**Hand-over after the visit to the woodworking-machine dealer**

The dealer sells table saws to joiners, schools and serious home workshops. The miter gauges supplied with them rattle in the table slot, and their angles have to be checked with a square. He wants a better miter gauge, with its own fence and a length stop for repeat cuts. Volume is 1,500 a year.

**Fits into:** the 3/4 x 3/8 inch table slot, 9.5 mm deep. Slots run from 19.05 to 19.2 mm wide. Many have an undercut at the floor, 23.8 mm wide and 3 mm high. Users must be able to take up the play, and do so again on another machine.

**Use**
- Wide boards start with the fence face 150 mm short of the table's edge. The gauge must not tip with 50 N down on its grip.
- Swing at least 50° each way. Return to 0, 15, 22.5, 30 and 45° on both sides within 0.1°, and lock anywhere between.
- Hold the angle against 50 N at the end of the centred fence, tightened by hand with 1.5 to 3 N·m.
- Take a 150 N push, 50 mm above the table.
- Support work over at least 350 mm, and shift at least 100 mm either way to suit the blade.
- Set lengths over at least 300 mm against a millimetre scale. The stop holds 50 N, and gets out of the way for a trimming cut without losing its setting.

**Limits:** 1.5 kg; 500 mm in length and width with the fence centred, for the carton. Dry workshop, sawdust and resin; it must not scratch the table.

**Cost:** under 60 euros ex works.

**Maker:** a general metalworking firm with milling, turning, sawing, laser cutting, bending, welding, presses, tumbling and engraving. Suppliers cover castings, extrusions, mouldings, springs, plating, anodising, powder coating and fasteners.

---

## What the loads ask

Unless another point is named, places are given from the head's pivot.

- **Angle:** 50 N at 200 mm is 10 N·m about the pivot.
- **Tipping:** the fence face lies 32 mm ahead of the pivot, so at full overhang the table's edge is 182 mm ahead. The grip stands 50 mm behind. An anti-tip foot 281 mm ahead then carries 50 × 232 / 99 = 117 N; the gauge's own 12 N, near the pivot, bring it to about 140 N.
- **Stop:** 50 N near the table acts 72.5 mm below the stop arm's pivot, or 3.6 N·m.

Mass settles the main material. Bar and protractor plate hold about 107 cm³; in steel they would add 0.55 kg to a gauge estimated at 1.2 to 1.3 kg and break the 1.5 kg limit. They are aluminium.

## Choices weighed

| Question | Taken | Alternative | Why it loses |
|---|---|---|---|
| Slot play | split rings spread by screws from above | set screws in the bar's side | the bar must leave the slot for every adjustment |
| Clamping the head | handle in an arc slot, 50 mm out | clamp at the pivot, 10 mm mean friction radius | 1.8 kN × 0.15 × 2 faces × 10 mm = 5.4 N·m, under the 10 needed |
| Repeat angles | tapered tooth in a notched rim | pin in holes | a pin needs play of its own, on top of the pivots': 0.05 mm at 80 mm radius adds 0.04°, and wear adds more |
| Fence | own extrusion | milled from solid | 2.8 kg of bar per fence, most of it chips, against the 60 euro aim |

## A bar that fits more than one slot

The bar is 18.9 × 9.4 mm and 445 mm long. Four acetal rings lie in pockets open to one side, three ahead of the pivot and one behind. Each stands 0.05 mm proud. A countersunk M4 screw wedges it outwards, and a locking patch holds the setting.

The front 22.5 mm is thinned to 3.5 mm. A steel washer 22 mm across hangs below it on a boss and runs under the undercut's lips, with about 1.5 mm of overlap each side. It unscrews for plain slots.

The weakest section under the tipping load is the pocket 139 mm ahead: 11 N·m on a modulus of about 92 mm³ gives 120 MPa, against a yield of some 240 MPa.

## Getting the head back over the table's edge

The head slides on the table on an acetal sole and on the bracket's anodised foot, which is level with it. The fence hangs 0.3 mm clear. Off the table, the bar drops to the slot's floor, 9.5 − 9.4 = 0.1 mm lower, which leaves 0.2 mm as the fence reaches the edge. A 30° ramp under the bracket's front lifts the head again.

## Angles that repeat

The plate has a 90 mm radius and 27 notches: every 5° to 60° each way, plus 22.5°. They cover the brief's angles and the usual ones between. Between 20 and 22.5° only about 0.4 mm of rim remains, so the notches can hardly be wider.

The pawl's tooth has the notch's 20° flanks and seats without backlash. At 88 mm radius it carries 10 N·m / 0.088 m = 114 N. Through one flank the force passes within 3.5 mm of the pawl's pivot. Through the other it acts at about 17 mm and tries to open the pawl with 2 N·m. The thumb knob, 40.5 mm away, must hold that with 50 N of friction.

Between notches the pawl stays out. A pointer fixed to the bar reads the degrees, and the handle holds alone. At 1.5 N·m and a friction of 0.15, the M6 thread and the handle's foot give about 0.9 kN, so two faces at 50 mm hold 0.9 kN × 0.15 × 2 × 50 mm = 13.5 N·m.

The handle is also the grip. A 150 N push, 43.5 mm above its 21 mm foot, needs 150 × 43.5 / 10.5 = 620 N to keep the foot from tipping over its edge.

## Fence and stop

The fence is 400 mm long and 75 mm high, with T-slots for M6. Two screws behind the bracket, 140 mm apart, let it slide 120 mm each way with both nuts fully engaged. A key passes the handle there at every angle.

The stop body clamps in the top slot; a tongue keeps it square. Nut and body pinch the slot's lips between them, so the lips do not bend. The arm flips back on a steel bush turning in the body, so the clamp stays untouched. A wave washer takes up end play. The arm's neck beside the finger notch is 5.75 × 6 mm and sees about 95 MPa.

## Materials and processes at 1,500 a year

| Pieces | Material | Process, and what it asks |
|---|---|---|
| Guide bar | 6061-T6 | milled, anodised; running sides and pockets from one zero |
| Protractor plate, pawl, stop arm | 6061-T6 | laser blanks, milled, anodised; notches and pivot bore in one set-up, roots as round as the cutter |
| Fence | 6063-T6 | extruded, sawn, anodised, engraved; even walls and open slots |
| Bracket | 6061-T6 | sawn from 50 × 30 × 4 angle, foot faced to 3 mm; no second die |
| Stop body, slider | 6061-T6 | milled from bar, anodised; rounded inside corners |
| Handle, knob | 6061-T6 | turned, knurled, anodised; room under the tap |
| T-slot washer, bushes, collar, spacers | 11SMnPb30 | turned, blackened |
| Slide nuts | S235 | sawn from flat bar, tapped, zinc plated |
| Rings | acetal | moulded; 1° of draft |
| Sole, knob washer | acetal | milled from sheet; turned from rod |
| Pointer | stainless 304, 1 mm | laser cut and joggled |

Screws, studs, plain and wave washers, the lock nut and the adjustable clamping lever are bought.

## Order of assembly

1. Rings, their screws and the T-slot washer go on the bar.
2. Sole and bracket go under the plate, the bracket centred by the pivot bush.
3. Head, pointer, pivot screw and handle follow.
4. Then spacers, pawl, collar, washer and knob.
5. Two nuts slide into the fence's rear slot; the fence is set against the bracket and screwed on.
6. The bush is pressed into the arm; the stop is built up and clamped on the fence.
7. The rings are adjusted, the fence squared in the bracket's screw play, and the pointer zeroed.

## Check against the brief

| Target | Verdict |
|---|---|
| Slots 19.05 to 19.2 mm | met: the rings reach about 19.35 mm |
| Refit on another machine | not shown: a ring springs fully back from only about 0.2 mm of spread (estimate), and 19.2 mm needs 0.25, so it keeps about 0.05 mm; with the 0.05 mm it stood proud when new, that makes 18.9 + 0.05 + 0.05 = 19.0 mm, which enters a 19.05 mm slot with only 0.05 mm to spare, before any creep; the set after months at 19.2 mm has to be measured, and the ring's section or plastic changed if it no longer enters |
| No tipping, 150 mm overhang | met in undercut slots: the washer takes about 140 N once the tip has lifted 0.5 mm; missed in plain slots, which give no hold-down. For these, a detachable support on the table's front must carry the bar out past the 30 mm grip, at least 150 + 32 + 50 + 15 = 247 mm, and come off for rip cuts; its fixing has to be worked out, and its weight and price count against the 1.5 kg and 60 euros. The model below lacks this support, and the gauge can't be released until the support is in it |
| Swing 50°, lock anywhere between | met: 60°; the handle clamps at any angle |
| Repeat within 0.1° | to be tested: 0.04 mm of play at each of two pivots, over 88 mm, is 0.05°; with 0.06 mm at the head's it is 0.065°, which leaves 0.035° for the notches |
| 50 N at the fence's end | met by calculation: 13.5 N·m against 10; friction to be tested |
| 150 N push | met by calculation against tipping: 620 N needed, 0.9 kN available; slight rocking of the foot to be tested |
| Support 350 mm, shift 100 mm | met: 400 and 120 mm |
| Stop travel 300 mm | met: 334 mm with arm and bolt head still on the fence; the rule has a tick at every millimetre, but its figures and the dial's aren't in the model yet and must be added |
| Stop holds 50 N and folds away | strength met: about 95 MPa in the arm's neck against a yield of some 240 MPa; clamp to be tested; the arm folds onto the fence's top |
| 1.5 kg | met by estimate without the support for plain slots: 1.2 to 1.3 kg, to be weighed; this leaves 1.5 − 1.3 = 0.2 kg for the support |
| 500 mm | met: 445 × 400 mm |
| No scratches on the table | to be tested: the sole is acetal, but the bracket's anodised foot runs level with it; if it leaves marks, the foot must be faced thinner and lined with acetal |
| Sawdust and resin | not shown: 0.15 mm of dirt on a notch's flank, over 88 mm, is already 0.1°; repeat angles to be tested with dirty notches, and a cover or brush added if they drift |
| 60 euros | not costed; served by the fence extrusion, stock angle and laser blanks; the price at 1,500 a year, support included, has to be worked out before release |

I accept these weak spots:

- At the ends of the tolerances the head's pivot play may reach 0.06 mm.
- The arm bends an estimated 0.7 mm under 50 N, and 0.15 mm under a light 10 N touch. Its foot can also rock about 0.2 mm each way. Users should bring the work up gently.
- At 60° the handle stands 7.5 mm from the fence and is gripped by its top. Beyond 55° the folded arm can meet it.
- The slider, a second length mark on the stop, ends 2 mm short of the longest ticks.

design.py (build123d, millimetres) builds the pieces and their assembly, and ends with product, the parts list, where each made piece names the folder of its shop programs. Its other words: bodies: what moves as one, the first standing still; joins: how the copies of a body hold; joints: a tree, each at 0 in the pose drawn; after: joints that move first; holds_by: the pair that keeps a setting, or hand, or load; stops: copies that meet at the end of a range; order: each copy with the way it comes from, and how far; show: about six seconds of the product at work; stands: false if it is held, hung or bolted down; mounted: what a wall, door or bench holds; comes_out: pulls right out; part_of: the larger machine; yearly: how many are made in a year; spec: the ratings, loads, sizes and flows of such a product.

FILE: design.py
"""Miter gauge: guide bar, indexing protractor head, extruded fence and flip stop."""
from math import cos, degrees, radians, sin, tan

from build123d import *

# The head turns about the z axis; the bar's tip points to -y.

EDGE, LEAD_IN = 0.5, 0.3  # chamfers on edges that a hand meets, and on the ends of spigots
CLEAR = {3: 3.4, 4: 4.5, 5: 5.3, 6: 6.6}  # clearance holes, by screw size
PITCH = {3: 0.5, 4: 0.7, 5: 0.8, 6: 1}
TICK_DEPTH, TICK_ANGLE = 0.3, 60  # engraved vee of both scales
TICK_HALF = TICK_DEPTH * tan(radians(TICK_ANGLE / 2))

# Guide bar: runs in the standard 3/4 x 3/8 inch miter slot (19.05 x 9.5)
BAR_W, BAR_T, BAR_FRONT, BAR_REAR = 18.9, 9.4, 292, 153
TIP_T, STEP_L = 3.5, 22.5
DISC_D, DISC_T, DISC_SLIT, DRAFT = 15, 3, 1.2, 1
DISC_LUGS, DISC_LUG_W, DISC_LUG_ROOT = 5, 1.6, 0.6  # under the screw's head
DISC_X, DISC_FIRST, DISC_PITCH, DISC_REAR = -2, -39, 100, 121
DISC_YS = [DISC_FIRST - k * DISC_PITCH for k in range(3)] + [DISC_REAR]
SLIT_ANGLES = [-50, -10, 235, 195]
POCKET_D, POCKET_DEPTH, POCKET_MOUTH = 15.8, 3.2, 12
RUN_OUT = 1.6  # counterbore for the end of a disc screw's thread
# T-slot washer: runs under the lips of that slot's 15/16 inch undercut (23.8)
T_WASHER_D, T_WASHER_T, T_BOSS_D, T_WASHER_Y = 22, 2.5, 12, -281
CSK = {3: 6.7, 4: 9, 5: 11.2}  # ISO 10642 heads
TIP_SINK, SINK = 0.5, 0.3  # heads lie this far under the faces that work and table rub on
TIP_CSK, DISC_BORE, GLIDE_CSK, BOSS_CSK = CSK[5] + 2 * TIP_SINK, CSK[4] + 2 * SINK, CSK[3] + 2 * SINK, 7.4

# Protractor plate; angles run from the bar's rear toward +x
PLATE_R, PLATE_T, PLATE_FRONT = 90, 2.5, 12
PIVOT_BORE, FLANGE_D, FLANGE_T, BUSH_BORE = 12, 18, 1.5, 6.1  # pivot bush and its reamed seat
SPIGOT_PLAY, HEAD_PLAY, PAWL_PLAY = 0.04, 0.2, 0.4  # side play and end play of plate and pawl on their pivots
ARC_R, ARC_W, SWING = 50, 6.6, 60  # arc slot
INDEX = 15  # the pawl's tooth, the pointer and the scale's zero stand beside the bar
STOP_STEP, HALF_MITRE = 5, 22.5
STOPS = sorted([*range(-SWING, SWING + 1, STOP_STEP), -HALF_MITRE, HALF_MITRE])
PLATE_CORNER, NOTCH_APEX, NOTCH_FLANK = 2, 85.2, 20
NOTCH_ROOT = 0.55  # as round as the cutter leaves it
DIAL_R, DIAL_TICK, DIAL_LONG = 84, 4, 5.5
INNER_DIAL_R, INNER_TICK = 75, 3  # second row, for the complementary angles
GLIDE_R, GLIDE_FRONT, GLIDE_SLOT = 84, 14, 8  # glide sheet
GLIDE_SCREWS = [(-52, 44), (0, 22), (52, 44)]

# Pointer: a strap from the pivot to the dial, which is also the handle's washer
POINTER_T, POINTER_EYE, POINTER_W, POINTER_PAD = 1, 14, 10, 22
NEEDLE_R, NEEDLE_L, NEEDLE_FLANK, NEEDLE_TIP, NEEDLE_HEEL = 82, 30, 12, 0.3, 5
JOG_Y, JOG_ANGLE, JOG_R, JOG_H = 28, 15, 1, HEAD_PLAY + FLANGE_T  # it steps down from the bush to the plate
JOG_L = JOG_H / tan(radians(JOG_ANGLE))

# Fence bracket: a 50 x 30 x 4 angle whose foot is faced to the glide's thickness and lies under the plate
BRACKET_L, BRACKET_H, FOOT_W, BRACKET_T, FOOT_T, BRACKET_FRONT = 180, 49, 30, 4, 3, 17
BRACKET_CORNER, FOOT_BORE, SQUARING_HOLE = 15, 12.1, 5
RAMP_H, RAMP_ANGLE = 1.5, 30  # the heel rides up over the table's edge
BRACKET_SCREW_XS = [-68, -22, 22, 68]
FENCE_SCREW_X, FENCE_LIFT = 70, 3  # a key passes the handle at every angle
HEAD_SPIGOT = PIVOT_BORE - SPIGOT_PLAY, FOOT_T + PLATE_T + HEAD_PLAY

# Lock handle and thumb knob; their diamond knurl is pressed in on the lathe, and drawn plain
HANDLE_D, HANDLE_H, HANDLE_ROUND, HANDLE_FOOT, HANDLE_TAPER = 30, 80, 4, 21, 28
KNOB_D, KNOB_H, KNOB_ROUND, KNOB_FOOT, KNOB_TAPER = 16, 22, 1, 13, 4
STUD_L, HANDLE_STUD_IN, KNOB_STUD_IN = 30, 15, 11

# Pawl, about its own pivot
PAWL_Y, PAWL_BORE, PAWL_SWING = 100, 8, 15
KNOB_R, PAWL_SLOT, KEY_HOLE = 40.5, 6, 6
PAWL_LEFT, PAWL_RIGHT, PAWL_FRONT, PAWL_REAR = -10, 19.5, -6.5, 51.5
BAY_R, BAY_X, BAY_Y, FINGER_ANGLE, FINGER_L = 9.5, 19.5, 16, 28, 30
PAWL_CORNER, FINGER_CORNER, SHOULDER_R = 2.5, 3.5, 10
TOOTH_TIP, TOOTH_LEAD = 86.7, 88.4  # from the head's pivot: its point, and where its lead-in meets the outer flank
TOOTH_ROUND, TOOTH_BACK = 0.2, 20  # radius of its point, and how far its outer flank runs from the notch's apex
COLLAR_D, COLLAR_H = 15, 6
SPACER_H = FOOT_T  # lifts the pawl to the plate's level
PAWL_SPIGOT = PAWL_BORE - SPIGOT_PLAY, PLATE_T + PAWL_PLAY

# Fence: y from its face to the rear, z from its lower edge; 8 mm T-slots for M6
FENCE_L, FENCE_H, FENCE_T, FENCE_TOP, FENCE_GAP = 400, 75, 15, 34.5, 0.3
WALL, LIP, MOUTH, DIE_R = 1.6, 2, 8, 0.4
SLOT_Z, SLOT_PITCH = 36.5, 16  # the rear slot; a front slot lies one pitch above and below it
TOP_SLOT_Y, TOP_SLOT_W, GROOVE_MOUTH = 24.75, 15, 7
SEAT_FRONT, SEAT_REAR, SEAT_DEPTH = 1.8, 16.2, 1
RIB_R, RIB_H, RIB_MARGIN, RIB_COUNTS = 0.6, 0.3, 1, (6, 4, 7)
RULE_Y, RULE_TICKS = 10, {10: 11, 5: 10, 1: 7.5}  # tick length, by the millimetres it marks
NUT_L, NUT_W, NUT_T = 20, 14, 6  # slide nut

# Flip stop, about the lever's axis on top of the fence
STOP_X, LEVER_ANGLE, ARM_LIFT = 31.5, 79, 5
BODY_H, BODY_LEFT, BODY_RIGHT, BODY_FRONT, BODY_REAR, BODY_CORNER = 17, -14, 40, -7, 14.5, 1
LUG_W, LUG_FRONT, RELIEF_R, RELIEF_IN = 13, -20, 4, 1
HINGE_Y, HINGE_Z, HINGE_BORE, HINGE_DEPTH = -14, 9.5, 8, 11
ARM_JOURNAL, ARM_SEAT = (HINGE_BORE - 0.03, 10.4), (HINGE_BORE + 0.03, 5.8)  # the arm's bush: diameter and length
THRUST_D, THRUST_T = 12, 1.6  # its collar
TONGUE_W, TONGUE_H, TONGUE_GAP = 7.7, 1.5, 12
CHANNEL_Y, CHANNEL_W, CHANNEL_DEPTH = 7.3, 8.7, 8
SLIDER_X, SLIDER_IN, SLIDER_OUT = 28.5, 3, 12  # its screw, and its travel each way
STEM_W, STEM_H, STEM_TAIL, SLIDER_SLOT = 8.5, 8.5, 13, 8
NOSE_X, NOSE_W, NOSE_FRONT, NOSE_H, NOSE_FILLET, NOSE_CORNER = 18, 9.5, -14.5, 17, 3.5, 1.5
STEM_ROOT = 16  # where the stem steps down to the nose
ARM_T, ARM_W, ARM_REACH, ARM_DROP, ARM_CORNER = 6, 14, 35, 80, 2.5
ARM_PAD, ARM_PAD_L, ARM_FILLET = 1.5, 25, 5
GRIP_W, GRIP_DEPTH, GRIP_DROP = 8.5, 9.5, 6  # finger notch

# Bought parts
LEVER_L, LEVER_RISE, LEVER_HUB_D, LEVER_HUB_H, LEVER_SEAT_D, LEVER_SEAT_H, LEVER_STUD = 45, 20, 14, 21, 10, 4, 30
WASHER_T, SMALL_WASHER_T, FENCE_SCREW_L, SLIDER_SCREW_L = 1.6, 0.8, 14, 16
WAVE_T, WAVE_HIGH = 0.5, 0.8  # wave washer, 1.3 high when free: its strip, and its height as the lock nut sets it; drawn flat

LOW = (Align.CENTER, Align.CENTER, Align.MIN)
HIGH = (Align.CENTER, Align.CENTER, Align.MAX)


def toward(angle, length=1):
    """A step in plan, at an angle from +y toward +x."""
    return Vector(length * sin(radians(angle)), length * cos(radians(angle)))


def meet(point, angle, other, other_angle):
    """Where two lines cross, each given by a point and an angle."""
    a, b = toward(angle), toward(other_angle)
    return point + a * ((other - point).cross(b).Z / a.cross(b).Z)


def corners(sketch, *points):
    return [sketch.vertices().sort_by_distance(Vector(p))[0] for p in points]


def rim(part, end):
    """The outer edges of the top (-1) or bottom (0) face."""
    return part.faces().sort_by(Axis.Z)[end].outer_wire().edges()


def tick(length):
    """An engraved vee along y, hanging under z = 0."""
    half = TICK_HALF
    tops = [(-half, -length / 2, 0), (half, -length / 2, 0), (half, length / 2, 0), (-half, length / 2, 0)]
    near, far = (0, half - length / 2, -TICK_DEPTH), (0, length / 2 - half, -TICK_DEPTH)
    sides = [tops, [tops[0], tops[1], near], [tops[1], tops[2], far, near], [tops[2], tops[3], far], [tops[3], tops[0], near, far]]
    return Solid(Shell([Face(Wire.make_polygon(side)) for side in sides]))


def make_bar():
    with BuildPart() as bar:
        with Locations((0, (BAR_REAR - BAR_FRONT) / 2)):
            Box(BAR_W, BAR_FRONT + BAR_REAR, BAR_T, align=LOW)
        with BuildSketch(Plane.XY.offset(BAR_T)):
            with Locations(*[(DISC_X, y) for y in DISC_YS]):
                Circle(POCKET_D / 2)
                Rectangle(BAR_W / 2, POCKET_MOUTH, align=(Align.MAX, Align.CENTER))
        extrude(amount=-POCKET_DEPTH, mode=Mode.SUBTRACT)
        chamfer(rim(bar, 0) + rim(bar, -1), EDGE)
        with Locations((0, -BAR_FRONT)):
            Box(BAR_W, 2 * STEP_L, BAR_T - TIP_T, align=LOW, mode=Mode.SUBTRACT)
        with Locations(*[(DISC_X, y, BAR_T - POCKET_DEPTH) for y in DISC_YS]):
            CounterBoreHole(4 / 2, CLEAR[4] / 2, RUN_OUT)  # M4 for the discs
        with Locations((0, PAWL_Y), (0, PAWL_Y + KNOB_R)):
            Hole(5 / 2)  # M5 for pawl pivot and thumb knob
        with Locations((0, 0), (0, ARC_R)):
            Hole(6 / 2)  # M6 for head pivot and handle
        with Locations((0, T_WASHER_Y, BAR_T)):
            CounterSinkHole(CLEAR[6] / 2, TIP_CSK / 2, counter_sink_angle=90)
    return bar.part


def make_disc():
    """Thin split ring; its countersunk screw wedges the lugs apart, and spreads it against the side of the table's slot."""
    with BuildPart() as disc:
        with BuildSketch():
            Circle(DISC_D / 2)
        extrude(amount=DISC_T, taper=DRAFT)
        with Locations((0, 0, DISC_T)):
            CounterSinkHole(CLEAR[5] / 2, DISC_BORE / 2, counter_sink_angle=90)
        with BuildSketch() as relief:
            Circle(DISC_BORE / 2)
            with PolarLocations(DISC_BORE / 2, DISC_LUGS, start_angle=180):
                Rectangle(DISC_BORE / 2, DISC_LUG_W, mode=Mode.SUBTRACT)
            fillet(relief.vertices().filter_by(lambda v: Vector(v).length > CSK[4] / 2), DISC_LUG_ROOT)
        extrude(amount=DISC_T, mode=Mode.SUBTRACT)
        Box(DISC_D, DISC_SLIT, DISC_T, align=(Align.MIN, Align.CENTER, Align.MIN), mode=Mode.SUBTRACT)
    return disc.part


def make_t_washer():
    with BuildPart() as washer:
        Cylinder(T_WASHER_D / 2, T_WASHER_T, align=LOW)
        chamfer(washer.edges().filter_by(GeomType.CIRCLE), EDGE)
        Cylinder(T_BOSS_D / 2, BAR_T - TIP_T, align=LOW)  # boss
        with Locations((0, 0, BAR_T - TIP_T)):
            CounterSinkHole(5 / 2, BOSS_CSK / 2, counter_sink_angle=90)  # M5
    return washer.part


def arc_slot(width):
    return SlotArc(Edge.make_three_point_arc(*[toward(a, ARC_R) for a in (-SWING, 0, SWING)]), width)


def plate_outline():
    with BuildSketch() as outline:
        Circle(PLATE_R)
        split(bisect_by=Plane.XZ, keep=Keep.BOTTOM)
        Rectangle(2 * PLATE_R, PLATE_FRONT, align=(Align.CENTER, Align.MAX))
        fillet(outline.vertices().group_by(Axis.Y)[0], PLATE_CORNER)
    return outline.sketch


def make_plate():
    with BuildSketch() as notch:
        apex = Vector(0, NOTCH_APEX)
        Polygon(apex, *[apex + toward(a, 1.2 * (PLATE_R - NOTCH_APEX)) for a in (NOTCH_FLANK, -NOTCH_FLANK)], align=None)
        fillet(corners(notch, apex), NOTCH_ROOT)
    with BuildPart() as plate:
        with BuildSketch():
            add(plate_outline())
            with Locations(*[Rot(Z=-INDEX - a) for a in STOPS]):
                add(notch.sketch, mode=Mode.SUBTRACT)
            add(arc_slot(ARC_W), mode=Mode.SUBTRACT)
        extrude(amount=PLATE_T)
        with Locations((0, 0, PLATE_T)):
            CounterSinkHole(PIVOT_BORE / 2, PIVOT_BORE / 2 + LEAD_IN, counter_sink_angle=90)
        with Locations(*[(x, 0) for x in BRACKET_SCREW_XS]):
            Hole(SQUARING_HOLE / 2)  # with play to square the fence
        with Locations(*GLIDE_SCREWS):
            Hole(3 / 2)  # M3
        add([Rot(Z=-INDEX - a) * Pos(0, outer - length / 2, PLATE_T) * tick(length)
             for a in range(-SWING, SWING + 1) for outer, length in dial_ticks(a)], mode=Mode.SUBTRACT)
    return plate.part


def dial_ticks(degree):
    """Outer radius and length of the ticks at one degree of the dial."""
    return [(DIAL_R, DIAL_TICK)] if degree % STOP_STEP else [(DIAL_R, DIAL_LONG), (INNER_DIAL_R, INNER_TICK)]


def make_glide():
    """Acetal sole behind the bracket's foot and as thick; it slides on the table, and is screwed on to be renewed."""
    with BuildPart() as glide:
        with BuildSketch():
            Circle(GLIDE_R)
            split(bisect_by=Plane.XZ.offset(-GLIDE_FRONT), keep=Keep.BOTTOM)
            add(arc_slot(GLIDE_SLOT), mode=Mode.SUBTRACT)
        extrude(amount=FOOT_T)
        chamfer(rim(glide, 0), EDGE)
        with Locations(*[Pos(p) * Rot(X=180) for p in GLIDE_SCREWS]):
            CounterSinkHole(CLEAR[3] / 2, GLIDE_CSK / 2, counter_sink_angle=90)
    return glide.part


def pointer_outline(eye_y=0):
    tip = toward(INDEX, NEEDLE_R)
    heel, root = (tip - toward(INDEX + a, NEEDLE_L) for a in (-NEEDLE_FLANK, NEEDLE_FLANK))
    with BuildSketch() as outline:
        Polygon(tip, root, (0, ARC_R - POINTER_PAD / 2 + 1), heel, align=None)
        fillet(corners(outline, tip), NEEDLE_TIP)
        fillet(corners(outline, heel), NEEDLE_HEEL)
        with Locations((0, eye_y)):
            Circle(POINTER_EYE / 2)
            Rectangle(POINTER_W, ARC_R, align=(Align.CENTER, Align.MIN))
            Circle(BUSH_BORE / 2, mode=Mode.SUBTRACT)
        with Locations((0, ARC_R)):
            Circle(POINTER_PAD / 2)
            Circle(CLEAR[6] / 2, mode=Mode.SUBTRACT)  # with play to zero the needle
    return outline.sketch


def make_pointer():
    """The pivot screw clamps its eye on the bush, so that it stands still with the bar; its needle lies on the dial."""
    low, high = POINTER_T / 2, JOG_H + POINTER_T / 2
    with BuildPart() as pointer:
        with BuildSketch(Plane.YZ):
            with BuildLine():
                FilletPolyline((-POINTER_EYE, high), (JOG_Y, high), (JOG_Y + JOG_L, low), (PLATE_R, low), radius=JOG_R + POINTER_T / 2)
            trace(line_width=POINTER_T)
        extrude(amount=ARC_R, both=True)
        extrude(pointer_outline(), amount=2 * high, dir=(0, 0, 1), both=True, mode=Mode.INTERSECT)
    return pointer.part


def make_bracket():
    with BuildPart() as bracket:
        with BuildSketch(Plane.YZ):
            with Locations((-BRACKET_FRONT, 0)):
                Rectangle(FOOT_W, FOOT_T, align=Align.MIN)
                Rectangle(BRACKET_T, BRACKET_H, align=Align.MIN)
                Polygon((0, 0), (RAMP_H / tan(radians(RAMP_ANGLE)), 0), (0, RAMP_H), align=None, mode=Mode.SUBTRACT)
        extrude(amount=BRACKET_L / 2, both=True)
        chamfer(bracket.edges().filter_by(Axis.Y).group_by(Axis.Z)[-1], BRACKET_CORNER)
        Hole(FOOT_BORE / 2)  # turns on the pivot bush while the fence is squared
        with Locations(*[(x, 0) for x in BRACKET_SCREW_XS]):
            Hole(4 / 2)  # M4, screwed from above through the plate
        with BuildSketch(Plane.XZ):
            with Locations((-FENCE_SCREW_X, SLOT_Z), (FENCE_SCREW_X, SLOT_Z)):
                SlotCenterToCenter(FENCE_LIFT, CLEAR[6], rotation=90)  # lets the fence down onto the table
        extrude(amount=BRACKET_FRONT, mode=Mode.SUBTRACT)
    return bracket.part


def stud_hole(thread, stud_in):
    """How deep a stud's hole is tapped, and drilled; the stud seats where the tap's lead of two pitches begins."""
    return stud_in + 2 * PITCH[thread], stud_in + 5 * PITCH[thread]


def grip(diameter, height, top_round, foot, taper, thread, stud_in):
    """A round grip, diamond knurled between its taper and its rounded top, tapped for a stud."""
    with BuildPart() as part:
        with BuildSketch(Plane.XZ) as half:
            Polygon((0, 0), (foot / 2, 0), (diameter / 2, taper), (diameter / 2, height), (0, height), align=None)
            fillet(half.vertices().group_by(Axis.X)[-1].sort_by(Axis.Y)[-1], top_round)
        revolve(axis=Axis.Z)
        for across, depth in zip((thread, thread - PITCH[thread]), stud_hole(thread, stud_in)):
            Cylinder(across / 2, depth, align=LOW, mode=Mode.SUBTRACT)
    return part.part


def make_handle():
    return grip(HANDLE_D, HANDLE_H, HANDLE_ROUND, HANDLE_FOOT, HANDLE_TAPER, 6, HANDLE_STUD_IN)


def make_knob():
    return grip(KNOB_D, KNOB_H, KNOB_ROUND, KNOB_FOOT, KNOB_TAPER, 5, KNOB_STUD_IN)


def make_pawl():
    apex = toward(INDEX, NOTCH_APEX) - Vector(0, PAWL_Y)  # the tooth has the notch's own flanks
    inner, outer = INDEX - NOTCH_FLANK, INDEX + NOTCH_FLANK
    tip, lead = (apex + toward(a, (r - NOTCH_APEX) / cos(radians(NOTCH_FLANK))) for a, r in ((inner, TOOTH_TIP), (outer, TOOTH_LEAD)))
    root = meet(apex, inner, Vector(0, PAWL_FRONT), 90)
    heel = apex + toward(outer, TOOTH_BACK)
    bay, across = Vector(BAY_X, BAY_Y), toward(FINGER_ANGLE + 90, BAY_R)
    finger_in = bay + across + toward(FINGER_ANGLE, FINGER_L)
    finger_out = meet(heel, FINGER_ANGLE, finger_in, FINGER_ANGLE + 90)
    shoulder = meet(bay - across, FINGER_ANGLE, Vector(PAWL_RIGHT, 0), 0)
    square = [(PAWL_RIGHT, PAWL_REAR), (PAWL_LEFT, PAWL_REAR), (PAWL_LEFT, PAWL_FRONT)]
    with BuildPart() as pawl:
        with BuildSketch() as outline:
            with BuildLine():
                Polyline(bay - across, shoulder, *square, root, tip, lead, heel, finger_out, finger_in, bay + across)
                ThreePointArc(bay + across, bay - toward(FINGER_ANGLE, BAY_R), bay - across)
            make_face()
            fillet(corners(outline, *square, root), PAWL_CORNER)
            fillet(corners(outline, finger_in, finger_out), FINGER_CORNER)
            fillet(corners(outline, shoulder), SHOULDER_R)
            fillet(corners(outline, tip), TOOTH_ROUND)
            slot = [toward(a, KNOB_R) for a in (-1, PAWL_SWING / 2, PAWL_SWING)]  # past zero, so that the tooth seats first
            SlotArc(Edge.make_three_point_arc(*slot), PAWL_SLOT, mode=Mode.SUBTRACT)
        extrude(amount=PLATE_T)
        Hole(PAWL_BORE / 2)
        with Locations((DISC_X, DISC_REAR - PAWL_Y)):
            Hole(KEY_HOLE / 2)  # lets a key reach the rear disc's screw
    return pawl.part


def collar(height, outside=COLLAR_D, bore=CLEAR[5], spigot=None):
    """A chamfered ring, with a (diameter, length) spigot under it."""
    with BuildPart() as ring:
        Cylinder(outside / 2, height, align=LOW)
        chamfer(ring.edges().filter_by(GeomType.CIRCLE), EDGE)
        if spigot:
            Cylinder(spigot[0] / 2, spigot[1], align=HIGH)
            chamfer(rim(ring, 0), LEAD_IN)
        Hole(bore / 2)
    return ring.part


def make_spacer():
    return collar(SPACER_H)


def make_knob_washer():
    return collar(COLLAR_H)


def make_pivot_collar():
    """Its spigot is screwed down on the spacer, and the pawl swings on it."""
    return collar(COLLAR_H, spigot=PAWL_SPIGOT)


def make_pivot_bush():
    """Its spigot is screwed down on the bar, and the head turns on it."""
    return collar(FLANGE_T, FLANGE_D, BUSH_BORE, HEAD_SPIGOT)

def fence_section():
    room = SLOT_PITCH - WALL
    floor = SLOT_Z + 1.5 * SLOT_PITCH + WALL / 2  # of the top slot and the hollow under the rule
    groove_top = SLOT_Z - 1.5 * SLOT_PITCH - WALL / 2
    front_zs = SLOT_Z - SLOT_PITCH, SLOT_Z + SLOT_PITCH

    def block(y0, y1, z0, z1, mode=Mode.SUBTRACT):
        return add(Pos(y0, z0) * Rectangle(y1 - y0, z1 - z0, align=Align.MIN, mode=Mode.PRIVATE), mode=mode)

    with BuildSketch() as section:
        block(0, FENCE_T, 0, FENCE_H, Mode.ADD)
        block(0, FENCE_TOP, floor - WALL, FENCE_H, Mode.ADD)
        for z in front_zs:
            block(LIP, FENCE_T - WALL, z - room / 2, z + room / 2)
            block(0, LIP, z - MOUTH / 2, z + MOUTH / 2)
        block(WALL, FENCE_T - LIP, SLOT_Z - room / 2, SLOT_Z + room / 2)  # rear slot
        block(WALL, FENCE_T, SLOT_Z - MOUTH / 2, SLOT_Z + MOUTH / 2)
        block(TOP_SLOT_Y - TOP_SLOT_W / 2, TOP_SLOT_Y + TOP_SLOT_W / 2, floor, FENCE_H - LIP)  # top slot
        block(TOP_SLOT_Y - MOUTH / 2, TOP_SLOT_Y + MOUTH / 2, floor, FENCE_H)
        block(WALL, FENCE_T - WALL, WALL, groove_top)  # bottom groove
        block((FENCE_T - GROOVE_MOUTH) / 2, (FENCE_T + GROOVE_MOUTH) / 2, 0, WALL)
        block(WALL, FENCE_T, floor, FENCE_H - SEAT_DEPTH - WALL)  # hollow
        block(SEAT_FRONT, SEAT_REAR, FENCE_H - SEAT_DEPTH, FENCE_H)  # seat of the rule
        fillet(section.vertices(), DIE_R)
        bands = [0, *(z + side * MOUTH / 2 for z in front_zs for side in (-1, 1)), FENCE_H]
        for low, high, count in zip(bands[::2], bands[1::2], RIB_COUNTS):
            with Locations((RIB_R - RIB_H, (low + high) / 2)):
                with GridLocations(0, (high - low - 2 * RIB_MARGIN) / (count - 1), 1, count):
                    Circle(RIB_R)
    return section.sketch


def rule_tick(mm):
    return next(length for step, length in RULE_TICKS.items() if mm % step == 0)


def make_fence():
    rule = Pos(-FENCE_L / 2, RULE_Y, FENCE_H - SEAT_DEPTH)
    with BuildPart() as fence:
        with BuildSketch(Plane.YZ.offset(-FENCE_L / 2)):
            add(fence_section())
        extrude(amount=FENCE_L)
        add(rule * Pos(FENCE_L / 2) * Rot(Z=90) * tick(FENCE_L + 2), mode=Mode.SUBTRACT)
        add([rule * Pos(mm) * tick(rule_tick(mm)) for mm in range(1, FENCE_L)], mode=Mode.SUBTRACT)
    return fence.part


def make_slide_nut():
    with BuildPart() as nut:
        Box(NUT_L, NUT_W, NUT_T, align=HIGH)
        Hole(6 / 2)  # M6
    return nut.part


def make_stop_body():
    lug_right = BODY_LEFT + LUG_W
    outer = [(BODY_LEFT, LUG_FRONT), (lug_right, LUG_FRONT), (BODY_RIGHT, BODY_FRONT), (BODY_RIGHT, BODY_REAR), (BODY_LEFT, BODY_REAR)]
    with BuildPart() as body:
        with BuildSketch() as outline:
            Polygon(*outer[:2], (lug_right, BODY_FRONT - RELIEF_IN), (lug_right + RELIEF_R, BODY_FRONT), *outer[2:], align=None)
            with Locations((lug_right + RELIEF_R, BODY_FRONT - RELIEF_IN)):
                Circle(RELIEF_R, mode=Mode.SUBTRACT)  # room for the lock nut
            fillet(corners(outline, *outer, (lug_right + 2 * RELIEF_R, BODY_FRONT)), BODY_CORNER)
        extrude(amount=BODY_H)
        chamfer(rim(body, -1), EDGE)
        with BuildSketch():
            with Locations((BODY_LEFT, 0)):
                Rectangle(BODY_RIGHT - BODY_LEFT, TONGUE_W, align=(Align.MIN, Align.CENTER))
            Rectangle(TONGUE_GAP, TONGUE_W, mode=Mode.SUBTRACT)
        extrude(amount=-TONGUE_H)  # keeps the stop square in the top slot
        with BuildSketch(Plane.XY.offset(BODY_H)):
            SlotCenterPoint((BODY_RIGHT, CHANNEL_Y), (SLIDER_X - STEM_TAIL - SLIDER_IN, CHANNEL_Y), CHANNEL_W)
        extrude(amount=-CHANNEL_DEPTH, mode=Mode.SUBTRACT)
        Hole(CLEAR[6] / 2)
        with Locations((SLIDER_X, CHANNEL_Y)):
            Hole(5 / 2)  # M5
        with Locations(Plane((BODY_LEFT, HINGE_Y, HINGE_Z), z_dir=(-1, 0, 0))):
            CounterSinkHole(HINGE_BORE / 2, HINGE_BORE / 2 + EDGE, HINGE_DEPTH, counter_sink_angle=90)
            with Locations((0, 0, -HINGE_DEPTH)):
                Cone(0, HINGE_BORE / 2, 0.3 * HINGE_BORE, align=HIGH, mode=Mode.SUBTRACT)  # the drill's point
            Hole(BUSH_BORE / 2)
    return body.part


def make_arm_bush():
    """Pressed into the arm, it turns in the stop's lug; the wave washer keeps its collar seated."""
    with BuildPart() as bush:
        Cylinder(THRUST_D / 2, THRUST_T, align=LOW)
        Cylinder(ARM_JOURNAL[0] / 2, ARM_JOURNAL[1], align=HIGH)
        Cylinder(ARM_SEAT[0] / 2, THRUST_T + ARM_SEAT[1], align=LOW)
        chamfer(rim(bush, 0) + rim(bush, -1), LEAD_IN)
        Hole(BUSH_BORE / 2)
    return bush.part


def make_slider():
    """A second mark beside the rule, shifted to stand a round 70 from the arm's face; lengths are read at that face, over the ticks."""
    nose_end = NOSE_X + NOSE_W
    with BuildPart() as slider:
        with BuildSketch(Plane.XY.offset(STEM_H)) as outline:
            SlotCenterPoint((0, 0), (STEM_TAIL, 0), STEM_W)
            Polygon((0, -STEM_W / 2), (NOSE_X, -STEM_W / 2), (NOSE_X, NOSE_FRONT), (nose_end, NOSE_FRONT),
                    (nose_end, STEM_W / 2), (0, STEM_W / 2), align=None)
            fillet(corners(outline, (NOSE_X, -STEM_W / 2)), NOSE_FILLET)
            fillet(corners(outline, (NOSE_X, NOSE_FRONT), (nose_end, NOSE_FRONT), (nose_end, STEM_W / 2)), NOSE_CORNER)
        extrude(amount=-NOSE_H)
        chamfer(rim(slider, -1), EDGE)
        with Locations((STEM_ROOT, 0)):
            Box(2 * nose_end, 2 * STEM_W, NOSE_H, align=(Align.MAX, Align.CENTER, Align.MAX), mode=Mode.SUBTRACT)
        with BuildSketch():
            with Locations(((SLIDER_SLOT - SLIDER_OUT) / 2, 0)):
                SlotCenterToCenter(SLIDER_SLOT + SLIDER_OUT, CLEAR[5])
        extrude(amount=STEM_H, mode=Mode.SUBTRACT)
    return slider.part


def make_arm():
    """Lies flat about its pivot: x reaches out over the fence, the leg hangs toward -y."""
    half, leg = ARM_W / 2, ARM_REACH - ARM_W
    pad = ARM_PAD_L - ARM_DROP
    outer = [(leg - ARM_PAD, -ARM_DROP), (ARM_REACH, -ARM_DROP), (ARM_REACH, half)]
    with BuildPart() as arm:
        with BuildSketch() as outline:
            Polygon((0, -half), (leg, -half), (leg, pad + 4 * ARM_PAD), (leg - ARM_PAD, pad), *outer, (0, half), align=None)
            Circle(half)
            with Locations((ARM_REACH, -GRIP_DROP)):
                SlotOverall(2 * GRIP_DEPTH, GRIP_W, mode=Mode.SUBTRACT)
            fillet(corners(outline, *outer, *[(ARM_REACH, -GRIP_DROP + s * GRIP_W / 2) for s in (-1, 1)]), ARM_CORNER)
            fillet(corners(outline, (leg, -half), (leg, pad + 4 * ARM_PAD), (leg - ARM_PAD, pad)), ARM_FILLET)
        extrude(amount=ARM_T)
        chamfer(rim(arm, 0) + rim(arm, -1), EDGE)
        with Locations(Rot(X=180)):
            CounterSinkHole(HINGE_BORE / 2, HINGE_BORE / 2 + EDGE, counter_sink_angle=90)  # for its bush
    return arm.part


# Bought parts
def hex_socket(top, across, depth):
    with BuildPart() as socket:
        with BuildSketch(Plane.XY.offset(top)):
            RegularPolygon(across / 2, 6, major_radius=False)
        extrude(amount=-depth)
    return socket.part


def make_screw(kind, d, length):
    head, height, key = {("cap", 5): (8.5, 5, 4), ("cap", 6): (10, 6, 5),
                         ("flat", 3): (CSK[3], 0, 2), ("flat", 4): (CSK[4], 0, 2.5), ("flat", 5): (CSK[5], 0, 3),
                         ("button", 4): (7.6, 2.2, 2.5), ("button", 5): (9.5, 2.75, 3), ("button", 6): (10.5, 3.3, 4)}[kind, d]
    with BuildPart() as screw:
        Cylinder(d / 2, length, align=HIGH)
        chamfer(rim(screw, 0), d / 10)
        if kind == "flat":
            Cone(d / 2, head / 2, (head - d) / 2, align=HIGH)
        elif kind == "cap":
            Cylinder(head / 2, height, align=LOW)
            chamfer(rim(screw, -1), 0.4)
        else:
            with BuildSketch(Plane.XZ):
                with BuildLine():
                    side = Polyline((0.6 * key, height), (0, height), (0, 0), (head / 2, 0), (head / 2, 0.15 * height))
                    RadiusArc(side @ 0, side @ 1, 0.55 * head)
                make_face()
            revolve(axis=Axis.Z)
        add(hex_socket(height, key, 0.4 * d), mode=Mode.SUBTRACT)
    return screw.part


def make_stud(d):
    with BuildPart() as stud:
        Cylinder(d / 2, STUD_L, align=HIGH)
        chamfer(rim(stud, 0), 0.6)
    return stud.part


def make_washer(bore, outside, thickness):
    with BuildPart() as washer:
        Cylinder(outside / 2, thickness, align=LOW)
        Hole(bore / 2)
    return washer.part


def make_lock_nut():
    d, across, hexagon, height = 6, 10, 5.2, 7
    with BuildPart() as nut:
        with BuildSketch():
            RegularPolygon(across / 2, 6, major_radius=False)
        extrude(amount=hexagon)
        Cylinder(0.47 * across, height, align=LOW)
        fillet(rim(nut, -1), across / 10)
        Hole(d / 2)
    return nut.part


def make_lever_insert():
    with BuildPart() as insert:
        Cylinder(LEVER_SEAT_D / 2, LEVER_SEAT_H + 6, align=LOW)  # its teeth lie inside the hub
        Cylinder(2, LEVER_HUB_H, align=LOW)
        with Locations((0, 0, LEVER_HUB_H - 1)):
            Cylinder(4.2, 3.5, align=LOW)  # screw that holds lever and spring
        fillet(rim(insert, -1), 1)
        add(hex_socket(LEVER_HUB_H + 2.5, 3, 2), mode=Mode.SUBTRACT)
        Cylinder(3, LEVER_STUD, align=HIGH)
        chamfer(rim(insert, 0), 0.6)
    return insert.part


def make_lever():
    with BuildPart() as lever:
        for x, width, height in [(3, 10, 8), (LEVER_L, 7, 4)]:
            top = LEVER_HUB_H - 2.5 + x * tan(radians(LEVER_RISE))
            with BuildSketch(Plane.YZ.offset(x)):
                with Locations((0, top - height / 2)):
                    RectangleRounded(width, height, 1)
        loft()
        with BuildSketch(Plane.XZ) as hub:
            r = LEVER_HUB_D / 2
            Polygon((0, LEVER_SEAT_H), (r - 1.2, LEVER_SEAT_H), (r - 0.4, LEVER_SEAT_H + 3), (r, LEVER_HUB_H), (0, LEVER_HUB_H), align=None)
            fillet(hub.vertices().sort_by(Axis.X)[-1], 2.5)
        revolve(axis=Axis.Z)
        Cylinder(LEVER_SEAT_D / 2, LEVER_SEAT_H + 6, align=LOW, mode=Mode.SUBTRACT)
        Hole(2.1)
        with Locations((0, 0, LEVER_HUB_H - 6)):
            Cylinder(4.35, 8, align=LOW, mode=Mode.SUBTRACT)  # room for spring and screw
    return lever.part


# Where things stand
DISC_Z = BAR_T - POCKET_DEPTH
PLATE_Z = BAR_T + FOOT_T
DECK = PLATE_Z + PLATE_T
HANDLE_Z, KNOB_Z = DECK + POINTER_T, DECK + COLLAR_H
FENCE_Y, FENCE_Z = -BRACKET_FRONT - FENCE_T, BAR_T + FENCE_GAP
REAR_SLOT_Z = FENCE_Z + SLOT_Z
STOP_Y, STOP_Z = FENCE_Y + TOP_SLOT_Y, FENCE_Z + FENCE_H
ARM_X = BODY_LEFT - THRUST_T
STEM_Z = BODY_H - CHANNEL_DEPTH

if __name__ == "__main__":
    disc, spacer, slide_nut = make_disc(), make_spacer(), make_slide_nut()
    disc_screw, bracket_screw, fence_screw = make_screw("flat", 4, 8), make_screw("button", 4, 6), make_screw("cap", 6, FENCE_SCREW_L)
    washer, small_washer, glide_screw = make_washer(6.4, 12, WASHER_T), make_washer(4.3, 9, SMALL_WASHER_T), make_screw("flat", 3, 5)
    behind = [Pos(x, BRACKET_T - BRACKET_FRONT, REAR_SLOT_Z) * Rot(X=-90) for x in (-FENCE_SCREW_X, FENCE_SCREW_X)]
    stop = Pos(STOP_X, STOP_Y, STOP_Z)
    hinge = stop * Pos(0, HINGE_Y, HINGE_Z) * Plane(origin=(0, 0, 0), x_dir=(0, -1, 0), z_dir=(-1, 0, 0)).location
    lever = stop * Pos(0, 0, BODY_H + WASHER_T) * Rot(Z=LEVER_ANGLE)
    assembly = Compound(children=[
        Location() * make_bar(),  # Guide bar-1
        *[Pos(DISC_X, y, DISC_Z) * Rot(Z=a) * disc for y, a in zip(DISC_YS, SLIT_ANGLES)],  # Expansion disc
        *[Pos(DISC_X, y, DISC_Z + DISC_T - SINK) * disc_screw for y in DISC_YS],  # Disc screw
        Pos(0, T_WASHER_Y) * make_t_washer(),  # T-slot washer-1
        Pos(0, T_WASHER_Y, BAR_T - TIP_SINK) * make_screw("flat", 5, 8),  # Tip screw-1
        Pos(0, 0, PLATE_Z) * make_plate(),  # Protractor plate-1
        Pos(0, 0, BAR_T) * make_glide(),  # Glide sheet-1
        *[Pos(x, y, BAR_T + SINK) * Rot(X=180) * glide_screw for x, y in GLIDE_SCREWS],  # Glide screw
        Pos(0, 0, BAR_T) * make_bracket(),  # Fence bracket-1
        *[Pos(x, 0, DECK) * small_washer for x in BRACKET_SCREW_XS],  # Bracket washer
        *[Pos(x, 0, DECK + SMALL_WASHER_T) * bracket_screw for x in BRACKET_SCREW_XS],  # Bracket screw
        Pos(0, 0, DECK + HEAD_PLAY) * make_pivot_bush(),  # Pivot bush-1
        Pos(0, 0, DECK) * make_pointer(),  # Pointer-1
        Pos(0, 0, DECK + JOG_H + POINTER_T) * make_screw("cap", 6, 16),  # Pivot screw-1
        Pos(0, ARC_R, HANDLE_Z) * make_handle(),  # Lock handle-1
        Pos(0, ARC_R, HANDLE_Z + HANDLE_STUD_IN) * make_stud(6),  # Handle stud-1
        *[Pos(0, y, BAR_T) * spacer for y in (PAWL_Y, PAWL_Y + KNOB_R)],  # Pawl spacer
        Pos(0, PAWL_Y, PLATE_Z) * make_pawl(),  # Pawl-1
        Pos(0, PAWL_Y, DECK + PAWL_PLAY) * make_pivot_collar(),  # Pivot collar-1
        Pos(0, PAWL_Y, KNOB_Z + PAWL_PLAY) * make_screw("cap", 5, 20),  # Pawl screw-1
        Pos(0, PAWL_Y + KNOB_R, DECK) * make_knob_washer(),  # Knob washer-1
        Pos(0, PAWL_Y + KNOB_R, KNOB_Z) * make_knob(),  # Thumb knob-1
        Pos(0, PAWL_Y + KNOB_R, KNOB_Z + KNOB_STUD_IN) * make_stud(5),  # Knob stud-1
        Pos(0, FENCE_Y, FENCE_Z) * make_fence(),  # Fence-1
        *[place * Pos(0, 0, -BRACKET_T - LIP) * slide_nut for place in behind],  # Slide nut
        *[place * washer for place in behind],  # Washer
        *[place * Pos(0, 0, WASHER_T) * fence_screw for place in behind],  # Fence screw
        stop * make_stop_body(),  # Stop body-1
        stop * Pos(0, 0, -LIP) * slide_nut,  # Slide nut-3
        stop * Pos(0, 0, BODY_H) * washer,  # Washer-3
        lever * make_lever_insert(),  # Lever insert-1
        lever * make_lever(),  # Clamping lever-1
        stop * Pos(SLIDER_X, CHANNEL_Y, STEM_Z) * make_slider(),  # Slider-1
        stop * Pos(SLIDER_X, CHANNEL_Y, STEM_Z + STEM_H) * make_screw("button", 5, SLIDER_SCREW_L),  # Slider screw-1
        hinge * Pos(0, 0, -BODY_LEFT) * make_arm_bush(),  # Arm bush-1
        hinge * Pos(0, 0, -ARM_X) * Rot(Z=ARM_LIFT) * make_arm(),  # Stop arm-1
        hinge * Pos(0, 0, ARM_T - ARM_X) * make_washer(6.4, 12, WAVE_T),  # Arm washer-1
        hinge * Pos(0, 0, ARM_T - ARM_X + WAVE_HIGH) * make_screw("button", 6, 30),  # Arm bolt-1
        hinge * Pos(0, 0, -BODY_LEFT - LUG_W) * Rot(X=180) * make_lock_nut(),  # Lock nut-1
    ])

RED, ALLOY, STEEL = "#b81f2e anodised aluminium", "aluminium 6061-T6", "free-cutting steel 11SMnPb30"
BLACK = "blackened steel"
LEVER = "adjustable clamping lever M6 x 30, lever 45 mm, zinc"
UP, ALONG = [0, 0, 1], [1, 0, 0]


def made(folder, material=ALLOY, finish=RED, **more):
    return {"folder": folder, "material": material, "finish": finish, **more}


def copies(name, count):
    return [f"{name}-{k + 1}" for k in range(count)]


def put(*names, way=UP, travel=40):
    return {"put": list(names), "from": way, "travel": travel}


def clamp_screw(name, on, at, axis, size, engaged):
    """A screw that a quarter turn slackens, and that can be screwed right out."""
    return {"name": name, "type": "screw", "on": on, "moves": name, "at": at, "axis": axis, "pitch": PITCH[size],
            "range": [0, 360 * engaged / PITCH[size]], "comes_out": True}


SLACK, SHOW_SLACK = 90, 60
HEAD_END = SWING + degrees((ARC_W - 6) / 2 / ARC_R)
PAWL_END = PAWL_SWING + degrees((PAWL_SLOT - 5) / 2 / KNOB_R)
ARM_DOWN, ARM_BACK = -11.3, 181  # its pad meets the fence's face; flipped over, it lies on the fence's top
SLIDER_RANGE = [-SLIDER_IN - (CHANNEL_W - STEM_W) / 2, SLIDER_OUT + (CLEAR[5] - 5) / 2]

product = {
    "name": "Miter gauge with fence and flip stop",
    "yearly": 1500,
    "pieces": {
        "Guide bar": made("bar"),
        "Expansion disc": made("disc", "acetal (POM)", "black plastic"),
        "T-slot washer": made("t_washer", STEEL, BLACK),
        "Protractor plate": made("plate"),
        "Glide sheet": made("glide", "acetal (POM)", "black plastic"),
        "Fence bracket": made("bracket"),
        "Pointer": made("pointer", "stainless steel 304", "stainless steel"),
        "Pivot bush": made("pivot_bush", STEEL, BLACK),
        "Lock handle": made("handle"),
        "Pawl": made("pawl"),
        "Pawl spacer": made("spacer", STEEL, BLACK),
        "Pivot collar": made("pivot_collar", STEEL, BLACK),
        "Knob washer": made("knob_washer", "acetal (POM)", "black plastic"),
        "Thumb knob": made("knob"),
        "Fence": made("fence", "aluminium 6063-T6"),
        "Slide nut": made("slide_nut", "mild steel S235", "zinc steel",
                          threads=[{"male": False, "d": 6, "pitch": PITCH[6], "from": [0, 0, 0], "to": [0, 0, -NUT_T]}]),
        "Stop body": made("stop_body"),
        "Slider": made("slider", finish="#26262b anodised aluminium"),
        "Stop arm": made("arm"),
        "Arm bush": made("arm_bush", STEEL, BLACK),
        "Disc screw": {"bought": "ISO10642 M4x8 with nylon locking patch", "finish": BLACK},  # the patch keeps it as set
        "Tip screw": {"bought": "ISO10642 M5x8", "finish": BLACK},
        "Glide screw": {"bought": "ISO10642 M3x5", "finish": BLACK},
        "Bracket screw": {"bought": "ISO7380 M4x6", "finish": "stainless steel"},
        "Bracket washer": {"bought": "ISO7089 M4"},
        "Pivot screw": {"bought": "ISO4762 M6x16", "finish": BLACK},
        "Handle stud": {"bought": "ROD M6x30"},
        "Pawl screw": {"bought": "ISO4762 M5x20", "finish": BLACK},
        "Knob stud": {"bought": "ROD M5x30"},
        "Washer": {"bought": "ISO7089 M6"},
        "Fence screw": {"bought": "ISO4762 M6x14", "finish": BLACK},
        "Lever insert": {"bought": LEVER, "material": "mild steel", "finish": BLACK, "grams": 12,
                         "threads": [{"male": True, "d": 6, "pitch": PITCH[6], "from": [0, 0, 0], "to": [0, 0, -LEVER_STUD]}]},
        "Clamping lever": {"bought": LEVER, "material": "zinc die casting", "finish": "black powder coat", "grams": 24},
        "Slider screw": {"bought": "ISO7380 M5x16", "finish": "stainless steel"},
        "Arm washer": {"bought": "DIN137 M6", "finish": "stainless steel"},
        "Arm bolt": {"bought": "ISO7380 M6x30", "finish": "stainless steel"},
        "Lock nut": {"bought": "ISO7040 M6"},
    },
    "bodies": {
        "bar": ["Guide bar-1"],
        "head": ["Protractor plate-1", "Glide sheet-1", "Fence bracket-1", *copies("Bracket washer", 4), *copies("Bracket screw", 4),
                 *copies("Glide screw", 3), *copies("Slide nut", 2), *copies("Washer", 2)],
        "handle": ["Lock handle-1", "Handle stud-1"],
        "pawl": ["Pawl-1"],
        "knob": ["Thumb knob-1", "Knob stud-1"],
        "left screw": ["Fence screw-1"],
        "right screw": ["Fence screw-2"],
        "fence": ["Fence-1"],
        "stop nut": ["Slide nut-3"],
        "stop": ["Stop body-1", "Washer-3", "Arm washer-1", "Arm bolt-1", "Lock nut-1"],
        "lever": ["Lever insert-1", "Clamping lever-1"],
        "slider": ["Slider-1"],
        "slider screw": ["Slider screw-1"],
        "arm": ["Stop arm-1", "Arm bush-1"],
    },
    "joins": [["Arm bush-1", "Stop arm-1", "press"],
              ["Handle stud-1", "Lock handle-1", "glue"],  # both studs are screwed in with thread locker
              ["Knob stud-1", "Thumb knob-1", "glue"]],

    "joints": [
        clamp_screw("handle", "bar", [0, ARC_R, HANDLE_Z], UP, 6, STUD_L - HANDLE_STUD_IN - HANDLE_Z + BAR_T),
        clamp_screw("knob", "bar", [0, PAWL_Y + KNOB_R, KNOB_Z], UP, 5, STUD_L - KNOB_STUD_IN - KNOB_Z + BAR_T),
        {"name": "pawl", "type": "hinge", "on": "bar", "moves": "pawl", "at": [0, PAWL_Y, DECK], "axis": UP, "range": [0, PAWL_END],
         "after": {"knob": SLACK}, "holds_by": ["Knob washer-1", "Pawl-1"]},
        {"name": "head", "type": "hinge", "on": "bar", "moves": "head", "at": [0, 0, DECK], "axis": UP, "range": [-HEAD_END, HEAD_END],
         "after": {"handle": SLACK, "knob": SLACK, "pawl": PAWL_SWING}, "holds_by": ["Pointer-1", "Protractor plate-1"]},
        *[clamp_screw(name, "head", [x, 0, REAR_SLOT_Z], [0, 1, 0], 6, FENCE_SCREW_L - WASHER_T - BRACKET_T - LIP)
          for name, x in (("left screw", -FENCE_SCREW_X), ("right screw", FENCE_SCREW_X))],
        # the fence can also be let down in the bracket's slots
        {"name": "fence", "type": "slide", "on": "head", "moves": "fence", "at": [0, -BRACKET_FRONT, REAR_SLOT_Z], "axis": ALONG,
         "range": [s * (FENCE_L / 2 + FENCE_SCREW_X + NUT_L / 2) for s in (-1, 1)], "comes_out": True,
         "after": {"left screw": SLACK, "right screw": SLACK}, "holds_by": ["Slide nut-1", "Fence-1"]},
        clamp_screw("lever", "stop nut", [STOP_X, STOP_Y, STOP_Z], UP, 6, LEVER_STUD - WASHER_T - BODY_H - LIP),  # its handle also lifts to re-index
        {"name": "stop", "type": "slide", "on": "fence", "moves": "stop nut", "at": [STOP_X, STOP_Y, STOP_Z], "axis": ALONG,
         "range": [-FENCE_L / 2 - STOP_X - BODY_RIGHT, FENCE_L / 2 - STOP_X - BODY_LEFT], "comes_out": True,
         "after": {"lever": SLACK}, "holds_by": ["Slide nut-3", "Fence-1"]},
        # no guide of its own: the play between stop and nut, which the lever takes up
        {"name": "stop play", "type": "slide", "on": "stop nut", "moves": "stop", "at": [STOP_X, STOP_Y, STOP_Z], "axis": UP,
         "range": [0, PITCH[6] * SLACK / 360], "after": {"lever": SLACK}, "holds_by": ["Washer-3", "Lever insert-1"]},
        clamp_screw("slider screw", "stop", [STOP_X + SLIDER_X, STOP_Y + CHANNEL_Y, STOP_Z], UP, 5, SLIDER_SCREW_L - STEM_H),
        {"name": "slider", "type": "slide", "on": "stop", "moves": "slider", "at": [STOP_X + SLIDER_X, STOP_Y + CHANNEL_Y, STOP_Z + STEM_Z],
         "axis": ALONG, "range": SLIDER_RANGE, "after": {"slider screw": SLACK}, "holds_by": ["Slider screw-1", "Slider-1"]},
        {"name": "arm", "type": "hinge", "on": "stop", "moves": "arm", "at": [STOP_X + ARM_X, STOP_Y + HINGE_Y, STOP_Z + HINGE_Z],
         "axis": [-1, 0, 0], "range": [ARM_DOWN, ARM_BACK], "holds_by": ["Arm washer-1", "Stop arm-1"]},
    ],
    "stops": [
        {"joint": "pawl", "at": 0, "between": ["Pawl-1", "Protractor plate-1"]},
        {"joint": "pawl", "at": PAWL_END, "between": ["Pawl-1", "Knob stud-1"]},
        *[{"joint": "head", "at": a, "between": ["Protractor plate-1", "Handle stud-1"]} for a in (-HEAD_END, HEAD_END)],
        {"joint": "slider", "at": SLIDER_RANGE[0], "between": ["Slider-1", "Stop body-1"]},
        {"joint": "slider", "at": SLIDER_RANGE[1], "between": ["Slider-1", "Slider screw-1"]},
        *[{"joint": "arm", "at": a, "between": ["Stop arm-1", "Fence-1"]} for a in (ARM_DOWN, ARM_BACK)],
    ],
    "order": [
        {"put": ["Guide bar-1"]},
        put(*copies("Expansion disc", 4)), put(*copies("Disc screw", 4)),
        put("T-slot washer-1", way=[0, 0, -1]), put("Tip screw-1"),
        {"group": "head", "steps": [{"put": ["Protractor plate-1"]}, put("Glide sheet-1", way=[0, 0, -1]), put(*copies("Glide screw", 3), way=[0, 0, -1]),
                                    put("Fence bracket-1", way=[0, 0, -1], travel=60), put("Pivot bush-1", travel=60),
                                    put(*copies("Bracket washer", 4), travel=60), put(*copies("Bracket screw", 4), travel=60)]},
        put("@head"), put("Pointer-1"), put("Pivot screw-1", travel=70),
        {"group": "handle", "steps": [{"put": ["Lock handle-1"]}, put("Handle stud-1", way=[0, 0, -1])]},
        put("@handle"),
        put(*copies("Pawl spacer", 2)), put("Pawl-1"), put("Pivot collar-1"), put("Pawl screw-1"), put("Knob washer-1"),
        {"group": "knob", "steps": [{"put": ["Thumb knob-1"]}, put("Knob stud-1", way=[0, 0, -1])]},
        put("@knob"),
        {"group": "fence", "steps": [{"put": ["Fence-1"]}, put("Slide nut-1", way=[-1, 0, 0], travel=170), put("Slide nut-2", way=ALONG, travel=170)]},
        put("@fence", way=[0, -1, 0]), put(*copies("Washer", 2), way=[0, 1, 0]), put(*copies("Fence screw", 2), way=[0, 1, 0]),
        {"group": "arm", "steps": [{"put": ["Stop arm-1"]}, put("Arm bush-1", way=ALONG)]},
        {"group": "stop", "steps": [{"put": ["Stop body-1"]}, put("@arm", way=[-1, 0, 0]), put("Arm washer-1", way=[-1, 0, 0]),
                                    put("Arm bolt-1", way=[-1, 0, 0]), put("Lock nut-1", way=ALONG, travel=50), put("Slider-1"), put("Slider screw-1")]},
        put("Slide nut-3", way=ALONG, travel=190), put("@stop"), put("Washer-3"), put("Lever insert-1", "Clamping lever-1", travel=50),
    ],
    "show": [
        {"move": {"handle": SLACK, "knob": SLACK}, "seconds": 0.5},
        {"move": {"pawl": PAWL_SWING}, "seconds": 0.4},
        {"move": {"head": -45}, "seconds": 1},
        {"move": {"head": 30}, "seconds": 1.2},
        {"move": {"pawl": 0}, "seconds": 0.4},
        {"move": {"handle": 0, "knob": 0, "lever": SHOW_SLACK}, "seconds": 0.5},
        {"move": {"stop": -150, "arm": 100}, "seconds": 1.2},
        {"move": {"lever": 0, "arm": ARM_DOWN}, "seconds": 1},
    ],
    # the bar isn't fixed: it slides in the saw table's slot, and that stroke feeds the work
    "stands": False, "mounted": ["Guide bar-1"], "part_of": "table saw",
    "spec": {"size": [FENCE_L, BAR_FRONT + BAR_REAR, None], "grams": 1200,
             "loads": [{"on": "Stop arm-1", "newtons": 50, "way": ALONG, "at": [STOP_X + ARM_X - ARM_T, FENCE_Y - 12, FENCE_Z + 12]},
                       {"on": "Lock handle-1", "newtons": 150, "way": [0, -1, 0], "at": [0, ARC_R + HANDLE_D / 2, HANDLE_Z + HANDLE_H / 2]},
                       {"on": "Fence-1", "newtons": 50, "way": [0, 1, 0], "at": [FENCE_L / 2, FENCE_Y, FENCE_Z + 20]}]},
}
